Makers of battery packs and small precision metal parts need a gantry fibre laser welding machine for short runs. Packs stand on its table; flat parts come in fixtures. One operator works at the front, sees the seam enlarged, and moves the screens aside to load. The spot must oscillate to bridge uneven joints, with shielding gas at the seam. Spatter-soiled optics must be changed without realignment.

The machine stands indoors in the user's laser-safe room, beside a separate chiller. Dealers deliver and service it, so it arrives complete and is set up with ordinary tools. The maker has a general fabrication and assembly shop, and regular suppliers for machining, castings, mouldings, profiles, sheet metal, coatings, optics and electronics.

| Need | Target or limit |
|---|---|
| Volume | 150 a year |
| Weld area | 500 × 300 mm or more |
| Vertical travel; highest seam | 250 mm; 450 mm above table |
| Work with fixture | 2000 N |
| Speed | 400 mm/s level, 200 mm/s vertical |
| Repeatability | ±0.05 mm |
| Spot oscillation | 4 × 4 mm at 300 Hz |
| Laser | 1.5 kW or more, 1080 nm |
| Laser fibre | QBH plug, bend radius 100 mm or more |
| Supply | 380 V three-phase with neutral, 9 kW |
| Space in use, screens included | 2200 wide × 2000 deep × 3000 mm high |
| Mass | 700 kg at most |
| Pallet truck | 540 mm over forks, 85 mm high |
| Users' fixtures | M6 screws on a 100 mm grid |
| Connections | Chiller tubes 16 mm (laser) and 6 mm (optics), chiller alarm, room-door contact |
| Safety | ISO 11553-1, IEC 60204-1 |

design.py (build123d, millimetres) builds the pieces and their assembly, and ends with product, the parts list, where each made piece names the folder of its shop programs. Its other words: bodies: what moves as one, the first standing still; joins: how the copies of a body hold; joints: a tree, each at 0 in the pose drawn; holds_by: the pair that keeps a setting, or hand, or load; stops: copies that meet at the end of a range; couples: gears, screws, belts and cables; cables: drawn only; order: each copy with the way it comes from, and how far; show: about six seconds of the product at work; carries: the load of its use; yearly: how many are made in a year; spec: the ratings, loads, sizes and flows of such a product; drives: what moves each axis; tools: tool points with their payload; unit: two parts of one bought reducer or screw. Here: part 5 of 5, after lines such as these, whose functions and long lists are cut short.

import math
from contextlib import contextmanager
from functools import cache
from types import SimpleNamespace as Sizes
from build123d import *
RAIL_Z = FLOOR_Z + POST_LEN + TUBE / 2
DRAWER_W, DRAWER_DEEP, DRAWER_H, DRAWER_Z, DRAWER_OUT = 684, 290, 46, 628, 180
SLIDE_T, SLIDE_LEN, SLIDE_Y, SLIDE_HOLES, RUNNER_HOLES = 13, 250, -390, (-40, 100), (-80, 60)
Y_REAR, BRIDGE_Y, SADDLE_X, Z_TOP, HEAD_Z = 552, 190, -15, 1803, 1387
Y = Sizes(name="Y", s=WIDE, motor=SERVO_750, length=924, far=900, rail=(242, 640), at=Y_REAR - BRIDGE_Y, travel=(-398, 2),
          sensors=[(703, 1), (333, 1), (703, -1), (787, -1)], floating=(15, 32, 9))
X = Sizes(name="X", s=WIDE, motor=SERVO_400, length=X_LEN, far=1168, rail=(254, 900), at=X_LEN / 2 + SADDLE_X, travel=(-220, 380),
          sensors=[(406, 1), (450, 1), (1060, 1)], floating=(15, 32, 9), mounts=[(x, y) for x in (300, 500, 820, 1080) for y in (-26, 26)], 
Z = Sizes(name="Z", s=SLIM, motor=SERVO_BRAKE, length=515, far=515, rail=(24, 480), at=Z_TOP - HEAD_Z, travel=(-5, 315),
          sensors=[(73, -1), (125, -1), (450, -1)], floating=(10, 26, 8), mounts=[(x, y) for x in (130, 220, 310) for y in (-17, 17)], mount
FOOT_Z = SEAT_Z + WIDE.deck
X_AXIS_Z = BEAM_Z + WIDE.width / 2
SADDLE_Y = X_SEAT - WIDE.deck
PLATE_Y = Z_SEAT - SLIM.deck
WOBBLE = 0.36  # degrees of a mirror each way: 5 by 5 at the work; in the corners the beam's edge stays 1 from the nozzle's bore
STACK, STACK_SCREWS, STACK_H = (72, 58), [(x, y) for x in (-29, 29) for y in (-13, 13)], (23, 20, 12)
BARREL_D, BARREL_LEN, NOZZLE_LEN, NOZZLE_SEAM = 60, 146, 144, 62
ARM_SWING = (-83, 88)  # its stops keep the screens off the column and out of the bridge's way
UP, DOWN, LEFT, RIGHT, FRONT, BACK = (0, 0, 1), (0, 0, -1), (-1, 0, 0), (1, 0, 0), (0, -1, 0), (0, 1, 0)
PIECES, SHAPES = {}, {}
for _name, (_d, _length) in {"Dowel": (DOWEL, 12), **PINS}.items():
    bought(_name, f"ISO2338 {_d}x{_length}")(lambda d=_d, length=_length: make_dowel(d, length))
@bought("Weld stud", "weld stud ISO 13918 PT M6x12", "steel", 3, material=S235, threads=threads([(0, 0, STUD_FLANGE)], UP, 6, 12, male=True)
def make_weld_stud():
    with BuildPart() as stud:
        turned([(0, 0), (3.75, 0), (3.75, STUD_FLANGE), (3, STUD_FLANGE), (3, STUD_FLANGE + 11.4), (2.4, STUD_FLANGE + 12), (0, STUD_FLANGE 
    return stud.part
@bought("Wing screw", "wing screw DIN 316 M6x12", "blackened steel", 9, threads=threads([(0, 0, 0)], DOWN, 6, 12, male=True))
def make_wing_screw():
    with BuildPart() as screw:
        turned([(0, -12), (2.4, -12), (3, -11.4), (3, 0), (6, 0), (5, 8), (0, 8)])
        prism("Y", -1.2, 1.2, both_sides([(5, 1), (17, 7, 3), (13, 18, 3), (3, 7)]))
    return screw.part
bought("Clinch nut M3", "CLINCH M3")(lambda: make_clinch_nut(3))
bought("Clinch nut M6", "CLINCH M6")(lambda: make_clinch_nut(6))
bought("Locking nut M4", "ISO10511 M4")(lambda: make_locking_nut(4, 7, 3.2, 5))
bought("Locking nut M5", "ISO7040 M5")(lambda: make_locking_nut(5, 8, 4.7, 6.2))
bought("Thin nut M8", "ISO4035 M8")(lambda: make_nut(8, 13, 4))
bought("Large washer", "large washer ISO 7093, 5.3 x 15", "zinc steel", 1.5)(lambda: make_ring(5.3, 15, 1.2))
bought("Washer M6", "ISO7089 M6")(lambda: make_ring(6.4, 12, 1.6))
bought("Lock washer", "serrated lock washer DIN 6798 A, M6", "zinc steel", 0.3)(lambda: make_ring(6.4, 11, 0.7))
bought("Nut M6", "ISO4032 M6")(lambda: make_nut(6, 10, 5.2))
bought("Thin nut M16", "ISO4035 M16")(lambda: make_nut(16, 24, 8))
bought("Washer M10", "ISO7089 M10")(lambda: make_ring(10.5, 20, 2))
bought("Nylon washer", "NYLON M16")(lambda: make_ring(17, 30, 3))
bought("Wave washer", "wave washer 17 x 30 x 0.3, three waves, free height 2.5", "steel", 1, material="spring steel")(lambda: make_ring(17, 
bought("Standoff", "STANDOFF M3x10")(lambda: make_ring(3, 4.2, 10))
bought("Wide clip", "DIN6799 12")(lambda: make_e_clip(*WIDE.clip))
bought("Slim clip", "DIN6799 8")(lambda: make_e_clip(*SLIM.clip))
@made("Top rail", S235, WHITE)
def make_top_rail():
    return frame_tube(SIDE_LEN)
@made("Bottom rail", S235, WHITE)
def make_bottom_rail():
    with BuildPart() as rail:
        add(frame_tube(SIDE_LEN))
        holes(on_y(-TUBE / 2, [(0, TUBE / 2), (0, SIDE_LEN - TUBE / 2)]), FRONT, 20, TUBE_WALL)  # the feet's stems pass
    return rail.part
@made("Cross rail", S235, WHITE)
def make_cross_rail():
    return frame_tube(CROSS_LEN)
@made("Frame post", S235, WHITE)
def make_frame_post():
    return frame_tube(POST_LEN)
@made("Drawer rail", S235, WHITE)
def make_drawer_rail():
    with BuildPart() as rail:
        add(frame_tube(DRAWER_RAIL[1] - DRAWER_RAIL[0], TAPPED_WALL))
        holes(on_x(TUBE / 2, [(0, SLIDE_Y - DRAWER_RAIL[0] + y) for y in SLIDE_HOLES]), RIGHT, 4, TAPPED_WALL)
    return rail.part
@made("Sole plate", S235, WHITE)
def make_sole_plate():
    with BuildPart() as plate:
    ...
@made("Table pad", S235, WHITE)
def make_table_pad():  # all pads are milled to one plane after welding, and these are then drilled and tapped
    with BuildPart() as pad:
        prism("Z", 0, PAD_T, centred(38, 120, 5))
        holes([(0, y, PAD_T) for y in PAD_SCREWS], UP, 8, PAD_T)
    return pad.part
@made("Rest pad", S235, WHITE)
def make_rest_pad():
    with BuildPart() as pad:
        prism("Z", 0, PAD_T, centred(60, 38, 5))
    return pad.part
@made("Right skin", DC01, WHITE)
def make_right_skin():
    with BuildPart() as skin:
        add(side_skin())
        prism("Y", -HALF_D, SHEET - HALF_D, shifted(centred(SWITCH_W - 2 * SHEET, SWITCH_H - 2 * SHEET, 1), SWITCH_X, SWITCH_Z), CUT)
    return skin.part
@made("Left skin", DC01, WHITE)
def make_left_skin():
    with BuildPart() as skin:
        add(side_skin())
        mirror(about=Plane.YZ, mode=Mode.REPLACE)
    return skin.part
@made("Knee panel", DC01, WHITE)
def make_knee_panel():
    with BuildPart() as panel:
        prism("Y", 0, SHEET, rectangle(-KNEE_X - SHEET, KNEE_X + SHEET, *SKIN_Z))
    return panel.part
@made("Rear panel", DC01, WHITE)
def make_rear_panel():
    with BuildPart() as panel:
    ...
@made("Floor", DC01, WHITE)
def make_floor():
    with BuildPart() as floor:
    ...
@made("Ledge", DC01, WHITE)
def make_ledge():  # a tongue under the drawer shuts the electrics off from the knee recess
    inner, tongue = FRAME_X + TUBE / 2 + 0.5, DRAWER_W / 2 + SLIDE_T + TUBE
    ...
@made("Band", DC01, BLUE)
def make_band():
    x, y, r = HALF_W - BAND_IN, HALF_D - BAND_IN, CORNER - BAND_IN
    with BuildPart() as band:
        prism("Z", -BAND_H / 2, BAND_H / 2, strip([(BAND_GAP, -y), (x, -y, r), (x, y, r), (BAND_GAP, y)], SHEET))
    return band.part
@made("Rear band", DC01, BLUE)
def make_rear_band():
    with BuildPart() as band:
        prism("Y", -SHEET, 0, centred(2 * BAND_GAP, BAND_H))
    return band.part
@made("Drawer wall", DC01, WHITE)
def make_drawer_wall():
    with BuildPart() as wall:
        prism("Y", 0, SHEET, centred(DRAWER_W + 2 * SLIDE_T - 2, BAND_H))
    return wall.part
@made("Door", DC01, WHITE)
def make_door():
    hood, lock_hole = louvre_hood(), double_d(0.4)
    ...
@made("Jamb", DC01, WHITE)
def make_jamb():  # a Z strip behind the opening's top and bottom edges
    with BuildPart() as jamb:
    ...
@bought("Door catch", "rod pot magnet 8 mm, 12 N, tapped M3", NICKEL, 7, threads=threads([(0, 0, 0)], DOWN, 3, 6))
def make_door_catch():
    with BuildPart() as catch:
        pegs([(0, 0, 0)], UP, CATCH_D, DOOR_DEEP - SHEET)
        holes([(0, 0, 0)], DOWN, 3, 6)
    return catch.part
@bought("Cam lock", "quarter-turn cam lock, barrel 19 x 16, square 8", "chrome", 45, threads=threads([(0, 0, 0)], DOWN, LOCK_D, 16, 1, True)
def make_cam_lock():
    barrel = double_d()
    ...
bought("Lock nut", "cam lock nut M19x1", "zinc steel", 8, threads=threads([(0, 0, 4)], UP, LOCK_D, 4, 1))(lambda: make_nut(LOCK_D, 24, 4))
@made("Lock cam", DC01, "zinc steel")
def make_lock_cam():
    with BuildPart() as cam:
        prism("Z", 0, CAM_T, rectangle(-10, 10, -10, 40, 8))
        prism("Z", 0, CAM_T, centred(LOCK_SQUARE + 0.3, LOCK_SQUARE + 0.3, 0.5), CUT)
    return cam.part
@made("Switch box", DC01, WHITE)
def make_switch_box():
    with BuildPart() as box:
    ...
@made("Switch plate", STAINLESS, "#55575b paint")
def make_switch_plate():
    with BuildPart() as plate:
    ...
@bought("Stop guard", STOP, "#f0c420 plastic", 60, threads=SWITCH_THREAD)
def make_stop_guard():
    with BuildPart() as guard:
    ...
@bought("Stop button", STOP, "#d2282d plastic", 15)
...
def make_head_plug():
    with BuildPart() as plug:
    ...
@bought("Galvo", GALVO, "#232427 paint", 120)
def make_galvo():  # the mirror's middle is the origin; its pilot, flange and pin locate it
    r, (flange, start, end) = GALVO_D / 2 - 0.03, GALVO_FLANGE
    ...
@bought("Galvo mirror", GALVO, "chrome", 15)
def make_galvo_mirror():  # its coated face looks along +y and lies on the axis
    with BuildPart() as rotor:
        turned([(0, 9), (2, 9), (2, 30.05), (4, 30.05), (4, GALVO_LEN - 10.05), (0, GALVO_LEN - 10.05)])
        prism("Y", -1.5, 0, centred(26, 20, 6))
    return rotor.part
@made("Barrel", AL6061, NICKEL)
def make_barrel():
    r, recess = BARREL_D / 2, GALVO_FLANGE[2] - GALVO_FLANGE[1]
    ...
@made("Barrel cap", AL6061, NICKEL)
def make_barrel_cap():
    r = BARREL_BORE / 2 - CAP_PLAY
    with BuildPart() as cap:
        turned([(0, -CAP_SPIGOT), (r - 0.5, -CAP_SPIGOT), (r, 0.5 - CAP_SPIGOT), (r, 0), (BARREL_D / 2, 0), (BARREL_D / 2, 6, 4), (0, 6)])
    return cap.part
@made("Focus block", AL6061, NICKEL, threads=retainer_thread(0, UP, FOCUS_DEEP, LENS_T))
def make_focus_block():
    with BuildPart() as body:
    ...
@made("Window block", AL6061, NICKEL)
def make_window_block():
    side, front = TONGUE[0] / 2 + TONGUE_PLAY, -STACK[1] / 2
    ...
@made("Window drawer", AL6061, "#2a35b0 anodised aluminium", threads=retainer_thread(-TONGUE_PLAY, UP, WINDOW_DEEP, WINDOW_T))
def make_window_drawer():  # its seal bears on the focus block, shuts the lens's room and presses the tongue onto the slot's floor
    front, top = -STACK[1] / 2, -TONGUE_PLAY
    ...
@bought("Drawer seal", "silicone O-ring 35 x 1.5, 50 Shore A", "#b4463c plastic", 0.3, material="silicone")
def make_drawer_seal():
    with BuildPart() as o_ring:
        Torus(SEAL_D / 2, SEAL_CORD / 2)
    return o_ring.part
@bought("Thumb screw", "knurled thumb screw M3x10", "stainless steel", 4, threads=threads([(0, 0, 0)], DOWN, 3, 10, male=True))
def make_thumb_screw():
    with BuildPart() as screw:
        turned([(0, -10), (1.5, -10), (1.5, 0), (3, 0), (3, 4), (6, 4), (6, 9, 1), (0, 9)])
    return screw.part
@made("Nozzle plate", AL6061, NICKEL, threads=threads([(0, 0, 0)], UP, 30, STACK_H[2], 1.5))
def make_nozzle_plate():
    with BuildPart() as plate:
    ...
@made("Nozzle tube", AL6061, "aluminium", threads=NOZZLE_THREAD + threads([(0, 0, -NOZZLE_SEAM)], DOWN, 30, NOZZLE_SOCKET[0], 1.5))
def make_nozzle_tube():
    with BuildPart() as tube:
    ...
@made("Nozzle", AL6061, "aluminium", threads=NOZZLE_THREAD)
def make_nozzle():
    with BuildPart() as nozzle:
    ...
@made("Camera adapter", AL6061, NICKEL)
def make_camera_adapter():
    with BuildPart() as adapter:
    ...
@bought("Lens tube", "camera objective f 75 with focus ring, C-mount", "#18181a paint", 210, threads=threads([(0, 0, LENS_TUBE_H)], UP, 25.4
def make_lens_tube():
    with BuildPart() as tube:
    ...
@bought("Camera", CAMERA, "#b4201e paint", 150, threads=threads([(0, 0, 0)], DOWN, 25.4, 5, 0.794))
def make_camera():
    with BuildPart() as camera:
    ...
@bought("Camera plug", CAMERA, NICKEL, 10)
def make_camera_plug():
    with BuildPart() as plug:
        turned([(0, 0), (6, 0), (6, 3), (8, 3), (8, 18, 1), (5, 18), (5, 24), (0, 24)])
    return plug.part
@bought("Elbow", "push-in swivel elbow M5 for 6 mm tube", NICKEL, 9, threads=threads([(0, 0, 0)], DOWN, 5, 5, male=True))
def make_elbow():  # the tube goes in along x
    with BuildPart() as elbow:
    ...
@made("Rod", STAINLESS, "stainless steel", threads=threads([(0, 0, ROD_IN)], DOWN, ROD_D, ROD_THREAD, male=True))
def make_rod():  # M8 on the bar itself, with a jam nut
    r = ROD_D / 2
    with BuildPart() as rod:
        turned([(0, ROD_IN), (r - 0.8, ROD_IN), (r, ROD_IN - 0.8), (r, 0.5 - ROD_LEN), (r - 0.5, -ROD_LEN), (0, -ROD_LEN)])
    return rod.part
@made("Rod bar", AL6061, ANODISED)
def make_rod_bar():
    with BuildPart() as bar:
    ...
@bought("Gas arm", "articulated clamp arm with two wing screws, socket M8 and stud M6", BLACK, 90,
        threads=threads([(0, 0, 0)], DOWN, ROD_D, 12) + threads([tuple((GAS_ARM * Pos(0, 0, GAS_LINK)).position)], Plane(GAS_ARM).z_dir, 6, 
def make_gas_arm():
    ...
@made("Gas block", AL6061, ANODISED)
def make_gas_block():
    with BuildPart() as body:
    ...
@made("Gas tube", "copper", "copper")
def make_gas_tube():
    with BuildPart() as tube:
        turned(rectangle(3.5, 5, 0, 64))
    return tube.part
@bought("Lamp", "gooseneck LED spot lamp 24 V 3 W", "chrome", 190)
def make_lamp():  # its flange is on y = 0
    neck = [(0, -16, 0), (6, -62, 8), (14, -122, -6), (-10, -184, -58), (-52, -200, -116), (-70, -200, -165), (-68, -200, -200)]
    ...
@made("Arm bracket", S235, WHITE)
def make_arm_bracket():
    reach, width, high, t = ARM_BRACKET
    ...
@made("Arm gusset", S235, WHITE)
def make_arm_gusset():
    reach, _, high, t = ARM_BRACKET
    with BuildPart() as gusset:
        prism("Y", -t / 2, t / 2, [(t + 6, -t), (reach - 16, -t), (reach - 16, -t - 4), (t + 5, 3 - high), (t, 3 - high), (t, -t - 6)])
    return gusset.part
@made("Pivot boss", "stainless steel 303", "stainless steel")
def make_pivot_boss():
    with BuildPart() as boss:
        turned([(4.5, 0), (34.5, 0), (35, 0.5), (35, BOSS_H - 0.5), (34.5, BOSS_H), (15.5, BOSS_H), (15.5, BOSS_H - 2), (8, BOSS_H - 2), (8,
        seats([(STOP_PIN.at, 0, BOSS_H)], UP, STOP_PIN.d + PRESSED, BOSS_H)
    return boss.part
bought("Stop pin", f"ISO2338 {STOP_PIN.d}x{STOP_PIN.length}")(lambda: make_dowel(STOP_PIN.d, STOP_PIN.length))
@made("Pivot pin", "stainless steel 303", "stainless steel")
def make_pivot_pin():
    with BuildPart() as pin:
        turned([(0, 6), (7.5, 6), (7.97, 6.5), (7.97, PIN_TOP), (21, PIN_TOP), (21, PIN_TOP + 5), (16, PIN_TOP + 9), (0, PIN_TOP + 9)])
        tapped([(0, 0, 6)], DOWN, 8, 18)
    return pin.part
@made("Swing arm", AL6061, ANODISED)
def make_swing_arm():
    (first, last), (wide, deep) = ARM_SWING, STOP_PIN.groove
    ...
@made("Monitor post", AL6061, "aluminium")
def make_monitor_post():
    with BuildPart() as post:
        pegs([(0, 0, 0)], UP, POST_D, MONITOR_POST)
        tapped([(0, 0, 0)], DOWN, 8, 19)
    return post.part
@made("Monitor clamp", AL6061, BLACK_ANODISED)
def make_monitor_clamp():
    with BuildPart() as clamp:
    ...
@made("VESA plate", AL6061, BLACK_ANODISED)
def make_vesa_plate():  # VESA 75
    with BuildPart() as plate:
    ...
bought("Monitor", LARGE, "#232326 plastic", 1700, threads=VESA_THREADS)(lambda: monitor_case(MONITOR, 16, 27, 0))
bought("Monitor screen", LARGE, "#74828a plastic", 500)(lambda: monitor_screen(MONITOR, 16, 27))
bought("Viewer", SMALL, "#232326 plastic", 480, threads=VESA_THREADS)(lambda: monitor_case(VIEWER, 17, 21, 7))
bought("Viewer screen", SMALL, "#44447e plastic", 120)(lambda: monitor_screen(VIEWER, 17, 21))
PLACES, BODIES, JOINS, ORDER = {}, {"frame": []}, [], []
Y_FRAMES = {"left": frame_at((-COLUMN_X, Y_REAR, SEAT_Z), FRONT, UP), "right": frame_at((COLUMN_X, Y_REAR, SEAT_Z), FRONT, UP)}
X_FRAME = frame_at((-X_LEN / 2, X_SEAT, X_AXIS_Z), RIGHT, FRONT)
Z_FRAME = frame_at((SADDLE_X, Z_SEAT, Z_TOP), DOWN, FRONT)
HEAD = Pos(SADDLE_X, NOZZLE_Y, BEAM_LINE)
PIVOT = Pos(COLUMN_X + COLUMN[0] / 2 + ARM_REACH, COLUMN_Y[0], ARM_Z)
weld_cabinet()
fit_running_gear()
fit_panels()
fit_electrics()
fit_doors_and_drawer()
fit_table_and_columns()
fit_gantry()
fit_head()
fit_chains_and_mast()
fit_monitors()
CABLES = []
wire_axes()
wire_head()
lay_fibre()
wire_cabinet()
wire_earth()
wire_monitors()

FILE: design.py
def copies(name):
    return [SHAPES[name]().moved(place) for place in PLACES[name]]


if __name__ == "__main__":
    assembly = Compound(children=[
        *copies("Sole plate"),  # Sole plate
        *copies("Bottom rail"),  # Bottom rail
        *copies("Cross rail"),  # Cross rail
        *copies("Floor"),  # Floor
        *copies("Clinch nut M6"),  # Clinch nut M6
        *copies("Frame post"),  # Frame post
        *copies("Weld stud"),  # Weld stud
        *copies("Right skin"),  # Right skin
        *copies("Jamb"),  # Jamb
        *copies("Switch box"),  # Switch box
        *copies("Clinch nut M3"),  # Clinch nut M3
        *copies("Left skin"),  # Left skin
        *copies("Rear panel"),  # Rear panel
        *copies("Knee panel"),  # Knee panel
        *copies("Ledge"),  # Ledge
        *copies("Top rail"),  # Top rail
        *copies("Drawer rail"),  # Drawer rail
        *copies("Drawer wall"),  # Drawer wall
        *copies("Table pad"),  # Table pad
        *copies("Rest pad"),  # Rest pad
        *copies("Band"),  # Band
        *copies("Rear band"),  # Rear band
        *copies("Ledge grommet"),  # Ledge grommet
        *copies("Caster fork"),  # Caster fork
        *copies("Caster wheel"),  # Caster wheel
        *copies("Button screw M6x12"),  # Button screw M6x12
        *copies("Foot"),  # Foot
        *copies("Foot pad"),  # Foot pad
        *copies("Thin nut M16"),  # Thin nut M16
        *copies("Switch plate"),  # Switch plate
        *copies("Button screw M3x6"),  # Button screw M3x6
        *copies("Stop guard"),  # Stop guard
        *copies("Stop button"),  # Stop button
        *copies("Selector"),  # Selector
        *copies("Button bezel"),  # Button bezel
        *copies("Start button"),  # Start button
        *copies("Switch nut"),  # Switch nut
        *copies("Fan"),  # Fan
        *copies("Cap screw M4x50"),  # Cap screw M4x50
        *copies("Locking nut M4"),  # Locking nut M4
        *copies("Main switch"),  # Main switch
        *copies("Main contacts"),  # Main contacts
        *copies("Interlock socket"),  # Interlock socket
        *copies("Head port nut"),  # Head port nut
        *copies("Source port"),  # Source port
        *copies("Source port nut"),  # Source port nut
        *copies("Head port"),  # Head port
        *copies("Mains gland"),  # Mains gland
        *copies("Mains gland nut"),  # Mains gland nut
        *copies("Fibre gland"),  # Fibre gland
        *copies("Fibre gland nut"),  # Fibre gland nut
        *copies("Flow switch"),  # Flow switch
        *copies("Computer"),  # Computer
        *copies("Laser source"),  # Laser source
        *copies("Gas valve"),  # Gas valve
        *copies("Wobble controller"),  # Wobble controller
        *copies("Cap screw M6x12"),  # Cap screw M6x12
        *copies("Lock washer"),  # Lock washer
        *copies("Earth lug"),  # Earth lug
        *copies("Nut M6"),  # Nut M6
        *copies("Backplate"),  # Backplate
        *copies("Standoff"),  # Standoff
        *copies("Button screw M6x20"),  # Button screw M6x20
        *copies("Drive 750"),  # Drive 750
        *copies("Drive 400"),  # Drive 400
        *copies("Mains filter"),  # Mains filter
        *copies("Wire duct"),  # Wire duct
        *copies("DIN rail"),  # DIN rail
        *copies("Tapping screw 4.2x9.5"),  # Tapping screw 4.2x9.5
        *copies("Earth terminals"),  # Earth terminals
        *copies("Breaker"),  # Breaker
        *copies("Drive breaker"),  # Drive breaker
        *copies("Contactor"),  # Contactor
        *copies("Laser contactor"),  # Laser contactor
        *copies("Safety relay"),  # Safety relay
        *copies("Brake relay"),  # Brake relay
        *copies("Computer relay"),  # Computer relay
        *copies("Supply 24 V"),  # Supply 24 V
        *copies("Fuse terminals"),  # Fuse terminals
        *copies("Signal terminals"),  # Signal terminals
        *copies("Control breaker"),  # Control breaker
        *copies("Supply 12 V"),  # Supply 12 V
        *copies("Interface board"),  # Interface board
        *copies("Washer M6"),  # Washer M6
        *copies("Door catch"),  # Door catch
        *copies("Door"),  # Door
        *copies("Cam lock"),  # Cam lock
        *copies("Lock nut"),  # Lock nut
        *copies("Lock cam"),  # Lock cam
        *copies("Large washer"),  # Large washer
        *copies("Button screw M5x8"),  # Button screw M5x8
        *copies("Slide channel"),  # Slide channel
        *copies("Slide runner"),  # Slide runner
        *copies("Button screw M4x6"),  # Button screw M4x6
        *copies("Drawer tray"),  # Drawer tray
        *copies("Drawer front"),  # Drawer front
        *copies("Keyboard"),  # Keyboard
        *copies("Table"),  # Table
        *copies("Table grommet"),  # Table grommet
        *copies("Countersunk screw M8x25"),  # Countersunk screw M8x25
        *copies("Large dowel"),  # Large dowel
        *copies("Column foot"),  # Column foot
        *copies("Column"),  # Column
        *copies("Column cap"),  # Column cap
        *copies("Grommet"),  # Grommet
        *copies("Washer M10"),  # Washer M10
        *copies("Cap screw M10x30"),  # Cap screw M10x30
        *copies("Monitor column"),  # Monitor column
        *copies("Y base"),  # Y base
        *copies("Y rail"),  # Y rail
        *copies("Cap screw M5x20"),  # Cap screw M5x20
        *copies("Y guide block"),  # Y guide block
        *copies("Y ball screw"),  # Y ball screw
        *copies("Y ball nut"),  # Y ball nut
        *copies("Wide nut block"),  # Wide nut block
        *copies("Cap screw M6x20"),  # Cap screw M6x20
        *copies("Wide floating inner ring"),  # Wide floating inner ring
        *copies("Wide floating outer ring"),  # Wide floating outer ring
        *copies("Wide clip"),  # Wide clip
        *copies("Floating support"),  # Floating support
        *copies("Long buffer"),  # Long buffer
        *copies("Y housing"),  # Y housing
        *copies("Wide fixed inner ring"),  # Wide fixed inner ring
        *copies("Wide fixed outer ring"),  # Wide fixed outer ring
        *copies("Wide bearing cap"),  # Wide bearing cap
        *copies("Button screw M4x12"),  # Button screw M4x12
        *copies("Short buffer"),  # Short buffer
        *copies("Wide lock nut"),  # Wide lock nut
        *copies("Y coupling"),  # Y coupling
        *copies("Y motor"),  # Y motor
        *copies("Y rotor"),  # Y rotor
        *copies("Cap screw M4x12"),  # Cap screw M4x12
        *copies("Cap screw M6x16"),  # Cap screw M6x16
        *copies("Countersunk screw M6x16"),  # Countersunk screw M6x16
        *copies("Wide carriage"),  # Wide carriage
        *copies("Cap screw M5x30"),  # Cap screw M5x30
        *copies("Cap screw M5x16"),  # Cap screw M5x16
        *copies("Dowel"),  # Dowel
        *copies("Flag"),  # Flag
        *copies("Sensor"),  # Sensor
        *copies("Cap screw M3x10"),  # Cap screw M3x10
        *copies("Motor end cap"),  # Motor end cap
        *copies("End cap"),  # End cap
        *copies("Cap screw M4x16"),  # Cap screw M4x16
        *copies("Y cover"),  # Y cover
        *copies("Chain shelf"),  # Chain shelf
        *copies("Cap screw M8x25"),  # Cap screw M8x25
        *copies("Cap screw M8x30"),  # Cap screw M8x30
        *copies("Bridge foot"),  # Bridge foot
        *copies("Beam"),  # Beam
        *copies("Cap screw M8x20"),  # Cap screw M8x20
        *copies("Button screw M6x10"),  # Button screw M6x10
        *copies("X base"),  # X base
        *copies("X rail"),  # X rail
        *copies("X guide block"),  # X guide block
        *copies("X ball screw"),  # X ball screw
        *copies("X ball nut"),  # X ball nut
        *copies("X housing"),  # X housing
        *copies("X coupling"),  # X coupling
        *copies("X motor"),  # X motor
        *copies("X rotor"),  # X rotor
        *copies("Countersunk screw M8x16"),  # Countersunk screw M8x16
        *copies("Stop post"),  # Stop post
        *copies("X cover"),  # X cover
        *copies("Y chain bracket"),  # Y chain bracket
        *copies("Chain trough"),  # Chain trough
        *copies("Button screw M4x8"),  # Button screw M4x8
        *copies("Saddle"),  # Saddle
        *copies("Cap screw M6x30"),  # Cap screw M6x30
        *copies("Z base"),  # Z base
        *copies("Z rail"),  # Z rail
        *copies("Cap screw M4x20"),  # Cap screw M4x20
        *copies("Z guide block"),  # Z guide block
        *copies("Z ball screw"),  # Z ball screw
        *copies("Z ball nut"),  # Z ball nut
        *copies("Slim nut block"),  # Slim nut block
        *copies("Button screw M5x20"),  # Button screw M5x20
        *copies("Slim floating inner ring"),  # Slim floating inner ring
        *copies("Slim floating outer ring"),  # Slim floating outer ring
        *copies("Slim clip"),  # Slim clip
        *copies("Z foot plate"),  # Z foot plate
        *copies("Z housing"),  # Z housing
        *copies("Slim fixed inner ring"),  # Slim fixed inner ring
        *copies("Slim fixed outer ring"),  # Slim fixed outer ring
        *copies("Slim bearing cap"),  # Slim bearing cap
        *copies("Slim lock nut"),  # Slim lock nut
        *copies("Z coupling"),  # Z coupling
        *copies("Z motor"),  # Z motor
        *copies("Z rotor"),  # Z rotor
        *copies("Cap screw M4x25"),  # Cap screw M4x25
        *copies("Slim carriage"),  # Slim carriage
        *copies("Z cover"),  # Z cover
        *copies("X chain bracket"),  # X chain bracket
        *copies("Button screw M5x12"),  # Button screw M5x12
        *copies("Head plate"),  # Head plate
        *copies("Small dowel"),  # Small dowel
        *copies("Chain plate"),  # Chain plate
        *copies("Conduit clip"),  # Conduit clip
        *copies("Head spacer"),  # Head spacer
        *copies("Mirror housing"),  # Mirror housing
        *copies("Fine dowel"),  # Fine dowel
        *copies("Mirror holder"),  # Mirror holder
        *copies("Dichroic mirror"),  # Dichroic mirror
        *copies("Side cover"),  # Side cover
        *copies("Set screw M4x12"),  # Set screw M4x12
        *copies("Nozzle plate"),  # Nozzle plate
        *copies("Window block"),  # Window block
        *copies("Focus block"),  # Focus block
        *copies("Focus lens"),  # Focus lens
        *copies("Lens ring"),  # Lens ring
        *copies("Retaining ring"),  # Retaining ring
        *copies("Cap screw M4x60"),  # Cap screw M4x60
        *copies("Nozzle tube"),  # Nozzle tube
        *copies("Nozzle"),  # Nozzle
        *copies("Window drawer"),  # Window drawer
        *copies("Window"),  # Window
        *copies("Drawer seal"),  # Drawer seal
        *copies("Thumb screw"),  # Thumb screw
        *copies("Elbow"),  # Elbow
        *copies("Galvo block"),  # Galvo block
        *copies("Front cover"),  # Front cover
        *copies("Galvo"),  # Galvo
        *copies("Galvo mirror"),  # Galvo mirror
        *copies("Barrel"),  # Barrel
        *copies("Small grommet"),  # Small grommet
        *copies("Barrel cap"),  # Barrel cap
        *copies("Set screw M4x5"),  # Set screw M4x5
        *copies("Galvo box"),  # Galvo box
        *copies("Head plug"),  # Head plug
        *copies("Set screw M4x10"),  # Set screw M4x10
        *copies("Collimator"),  # Collimator
        *copies("Collimating lens"),  # Collimating lens
        *copies("Cap screw M4x75"),  # Cap screw M4x75
        *copies("Fibre collar"),  # Fibre collar
        *copies("Cap screw M3x30"),  # Cap screw M3x30
        *copies("Fibre socket"),  # Fibre socket
        *copies("Fibre plug"),  # Fibre plug
        *copies("Camera adapter"),  # Camera adapter
        *copies("Cap screw M3x12"),  # Cap screw M3x12
        *copies("Lens tube"),  # Lens tube
        *copies("Set screw M4x6"),  # Set screw M4x6
        *copies("Camera"),  # Camera
        *copies("Camera plug"),  # Camera plug
        *copies("Rod"),  # Rod
        *copies("Thin nut M8"),  # Thin nut M8
        *copies("Rod bar"),  # Rod bar
        *copies("Set screw M4x8"),  # Set screw M4x8
        *copies("Gas arm"),  # Gas arm
        *copies("Gas block"),  # Gas block
        *copies("Gas tube"),  # Gas tube
        *copies("Cap screw M6x65"),  # Cap screw M6x65
        *copies("Lamp"),  # Lamp
        *copies("Y chain"),  # Y chain
        *copies("Locking nut M5"),  # Locking nut M5
        *copies("Button screw M5x16"),  # Button screw M5x16
        *copies("X chain"),  # X chain
        *copies("Z chain"),  # Z chain
        *copies("Mast clamp"),  # Mast clamp
        *copies("Cap screw M5x70"),  # Cap screw M5x70
        *copies("Mast"),  # Mast
        *copies("Mast collar"),  # Mast collar

        *copies("Set screw M6x10"),  # Set screw M6x10
        *copies("Mast stem"),  # Mast stem
        *copies("Fibre arch"),  # Fibre arch
        *copies("Arch cheek"),  # Arch cheek
        *copies("Arch tie"),  # Arch tie
        *copies("Wing screw"),  # Wing screw
        *copies("Arm bracket"),  # Arm bracket
        *copies("Arm gusset"),  # Arm gusset
        *copies("Cap screw M6x10"),  # Cap screw M6x10
        *copies("Pivot boss"),  # Pivot boss
        *copies("Stop pin"),  # Stop pin
        *copies("Nylon washer"),  # Nylon washer
        *copies("Swing arm"),  # Swing arm
        *copies("Monitor post"),  # Monitor post
        *copies("Wave washer"),  # Wave washer
        *copies("Pivot pin"),  # Pivot pin
        *copies("Cable tie"),  # Cable tie
        *copies("Monitor clamp"),  # Monitor clamp
        *copies("Set screw M8x10"),  # Set screw M8x10
        *copies("VESA plate"),  # VESA plate
        *copies("Countersunk screw M4x12"),  # Countersunk screw M4x12
        *copies("Monitor"),  # Monitor
        *copies("Monitor screen"),  # Monitor screen
        *copies("Cap screw M4x10"),  # Cap screw M4x10
        *copies("Viewer"),  # Viewer
        *copies("Viewer screen"),  # Viewer screen
    ])


def point(frame, *at):
    return [round(v, 3) for v in (frame * Pos(*at)).position]


def direction(frame, way):
    return [round(v, 6) for v in (frame * Pos(*way)).position - frame.position]


# screw: its module, frame, the body of its bearings, its copies' number, and the slide's way along it
SCREWS = {"Y left screw": (Y, Y_FRAMES["left"], "frame", 1, -1), "Y right screw": (Y, Y_FRAMES["right"], "frame", 2, -1),
          "X screw": (X, X_FRAME, "bridge", 1, 1), "Z screw": (Z, Z_FRAME, "saddle", 1, -1)}

product = {
    "name": "Gantry fibre laser welding machine",
    "yearly": 150,
    "pieces": PIECES,
    "bodies": BODIES,
    "joins": JOINS,
    "joints": [
        {"name": "Y", "type": "slide", "on": "frame", "moves": "bridge", "at": [0, BRIDGE_Y, FOOT_Z], "axis": BACK, "range": Y.travel},
        {"name": "X", "type": "slide", "on": "bridge", "moves": "saddle", "at": [SADDLE_X, SADDLE_Y, X_AXIS_Z], "axis": RIGHT, "range": X.travel},
        {"name": "Z", "type": "slide", "on": "saddle", "moves": "head", "at": [SADDLE_X, PLATE_Y, HEAD_Z], "axis": UP, "range": Z.travel},
        *[{"name": name, "type": "hinge", "on": on, "moves": name, "at": point(frame, m.s.face, 0, m.s.axis), "axis": direction(frame, RIGHT)} for name, (m, frame, on, *_) in SCREWS.items()],
        *[{"name": name, "type": "hinge", "on": "head", "moves": name, "at": point(HEAD * frame), "axis": direction(frame, UP), "range": [-WOBBLE, WOBBLE]} for name, frame in GALVOS.items()],
        {"name": "arm", "type": "hinge", "on": "frame", "moves": "arm", "at": point(PIVOT), "axis": UP, "range": ARM_SWING, "holds_by": ["Wave washer-1", "Swing arm-1"]},
        {"name": "drawer", "type": "slide", "on": "frame", "moves": "drawer", "at": [0, SLIDE_Y, RAIL_Z], "axis": FRONT, "range": [0, DRAWER_OUT]},
    ],
    "stops": [{"joint": "drawer", "at": at, "between": ["Slide runner-1", "Slide channel-1"]} for at in (0, DRAWER_OUT)]
    + [{"joint": "arm", "at": at, "between": ["Swing arm-1", "Stop pin-1"]} for at in ARM_SWING],
    # right-hand screws: the nut runs against the screw's turning axis
    "couples": [{"follows": name, "drive": m.name, "ratio": -way * 360 / m.s.lead, "between": [f"{m.name} ball screw-{k}", f"{m.name} ball nut-{k}"], "unit": True}
                for name, (m, _, _, k, way) in SCREWS.items()],
    # thrust = 2 pi x torque x 0.9 / lead; Y has a motor on each side, and is listed and rated with one of them
    "drives": [
        {"joint": "Y", "by": ["Y motor-1", "Y rotor-1"], "rated": 1350, "peak": 4000, "speed": 500},
        {"joint": "X", "by": ["X motor-1", "X rotor-1"], "rated": 700, "peak": 2100, "speed": 500},
        {"joint": "Z", "by": ["Z motor-1", "Z rotor-1"], "rated": 1400, "peak": 4200, "speed": 250, "brake": True},
        *[{"joint": name, "by": [f"Galvo-{k}", f"Galvo mirror-{k}"], "rated": 0.02, "peak": 0.08, "speed": 2000} for k, name in enumerate(GALVOS, 1)],
    ],
    "tools": [{"on": "Nozzle-1", "at": point(HEAD, 0, 0, -HEAD_TOP - sum(STACK_H) - NOZZLE_LEN), "payload_kg": 5}],
    # Supply rails:
    #   400 V three-phase, 20 A, 4 mm2 (23 A): rear gland, lockable main switch, earth terminals, C20 breaker with residual-current trip, filter, both contactors
    #   400 V behind the laser contactor: the source (6 kW, 9 A, 5 x 4 mm2)
    #   230 V 10 A, phase to neutral, behind the drives' contactor and the C10 breaker: the four drives (4.2 A, 4.2 A, 2 x 2.8 A on the three phases, 1.5 mm2)
    #   230 V 6 A, behind the C6 breaker: the two supplies, the wobble controller (0.5 A) and, behind the computer relay, the PC (1.1 A) and the monitor
    #   24 V 10 A, Supply 24 V, by the fuse terminals (2 A a branch, 0.5 mm2): safety relay with STO, coils and brake; board with valve; selectors; fans; lamp
    #   +-15 V 3 A, wobble controller: both galvos (1.5 A each)
    #   12 V 1.6 A, Supply 12 V: viewer (0.7 A) and camera (0.2 A); the camera's video reaches the viewer by a coupler at the signal terminals
    #   earth: leads from the earth terminals to the backplate, the frame, each door, the beam and the saddle; each motor and the monitor has its own earth core too
    # Loads and inputs:
    #   Y motors: one Drive 750 each, in step; 8 mm power cable (4 x 1.5 mm2, 13 A peak) and 6 mm encoder cable up the rear columns
    #   X motor: Drive 400; the same pair up the left rear column and through the Y chain
    #   Z motor: Drive 400; the same pair through the Y and X chains
    #   Z brake (24 V 0.3 A, a pair in the power cable): through a safety contact and the brake relay, which the Z drive's brake output works; it falls in if either opens
    #   laser: the board's J7 carries enable, gate (to 5 kHz) and the 0-10 V power from the motion card to the source's control socket, and its ready signal back
    #   home and limit sensors: the board's inputs J2 to J5, one 4 mm lead a module; the board hands all inputs to the PC's motion card by J6
    #   stop state and water flow: the board's J9, from the signal terminals; gas valve (24 V 0.2 A) and its pressure switch: the board's J8
    #   galvos: their own drivers; supply and command cables from the wobble controller through all three chains to the two head plugs; a data lead from the PC sets it
    #   selectors, by the signal terminals: servo, the drives' contactor coil; laser, the laser contactor's coil; computer, the computer relay's coil
    #   fans (2 x 0.2 A) and lamp: fuse terminals; camera: signal terminals
    # Stop circuit:
    #   the stop button and the room's door socket lie in both channels of the safety relay; the start button resets it through both contactors' mirror contacts
    #   its six contacts: safe torque off of all four drives (two), the source's interlock (two), both contactor coils, the Z brake
    #   the head's flow switch and the chiller's alarm socket lie in series with the source's interlock, at the signal terminals
    "cables": CABLES,
    "order": ORDER,
    "carries": [{"on": ["Table-1"], "newtons": 2000}],
    "show": [
        {"move": {"Z": 200, "X": -200, "Y": -60}, "seconds": 1.2},
        {"move": {"Z": 0, "Y": -120}, "seconds": 0.9},
        {"move": {"X": 260, "mirror 1": WOBBLE, "mirror 2": -WOBBLE}, "seconds": 1.5, "steady": True},
        {"move": {"Y": -330, "mirror 1": -WOBBLE, "mirror 2": WOBBLE}, "seconds": 1, "steady": True},
        {"move": {"X": -200, "mirror 1": 0, "mirror 2": 0}, "seconds": 1.5, "steady": True},
        {"move": {"Z": 240, "X": -100, "Y": -160}, "seconds": 0.9},
        {"move": {"Z": 0, "X": 0, "Y": 0}, "seconds": 1},
    ],
    "spec": {"grams": 575000, "volts": 380, "watts": 9000,
             "flows": [{"of": "water", "bar": 4, "in": point(a, 16, 0, 10), "out": point(b, 16, 0, 10), "bore": 2} for a, b in (PLACES["Elbow"][1:3], PLACES["Elbow"][3:5])]},
}
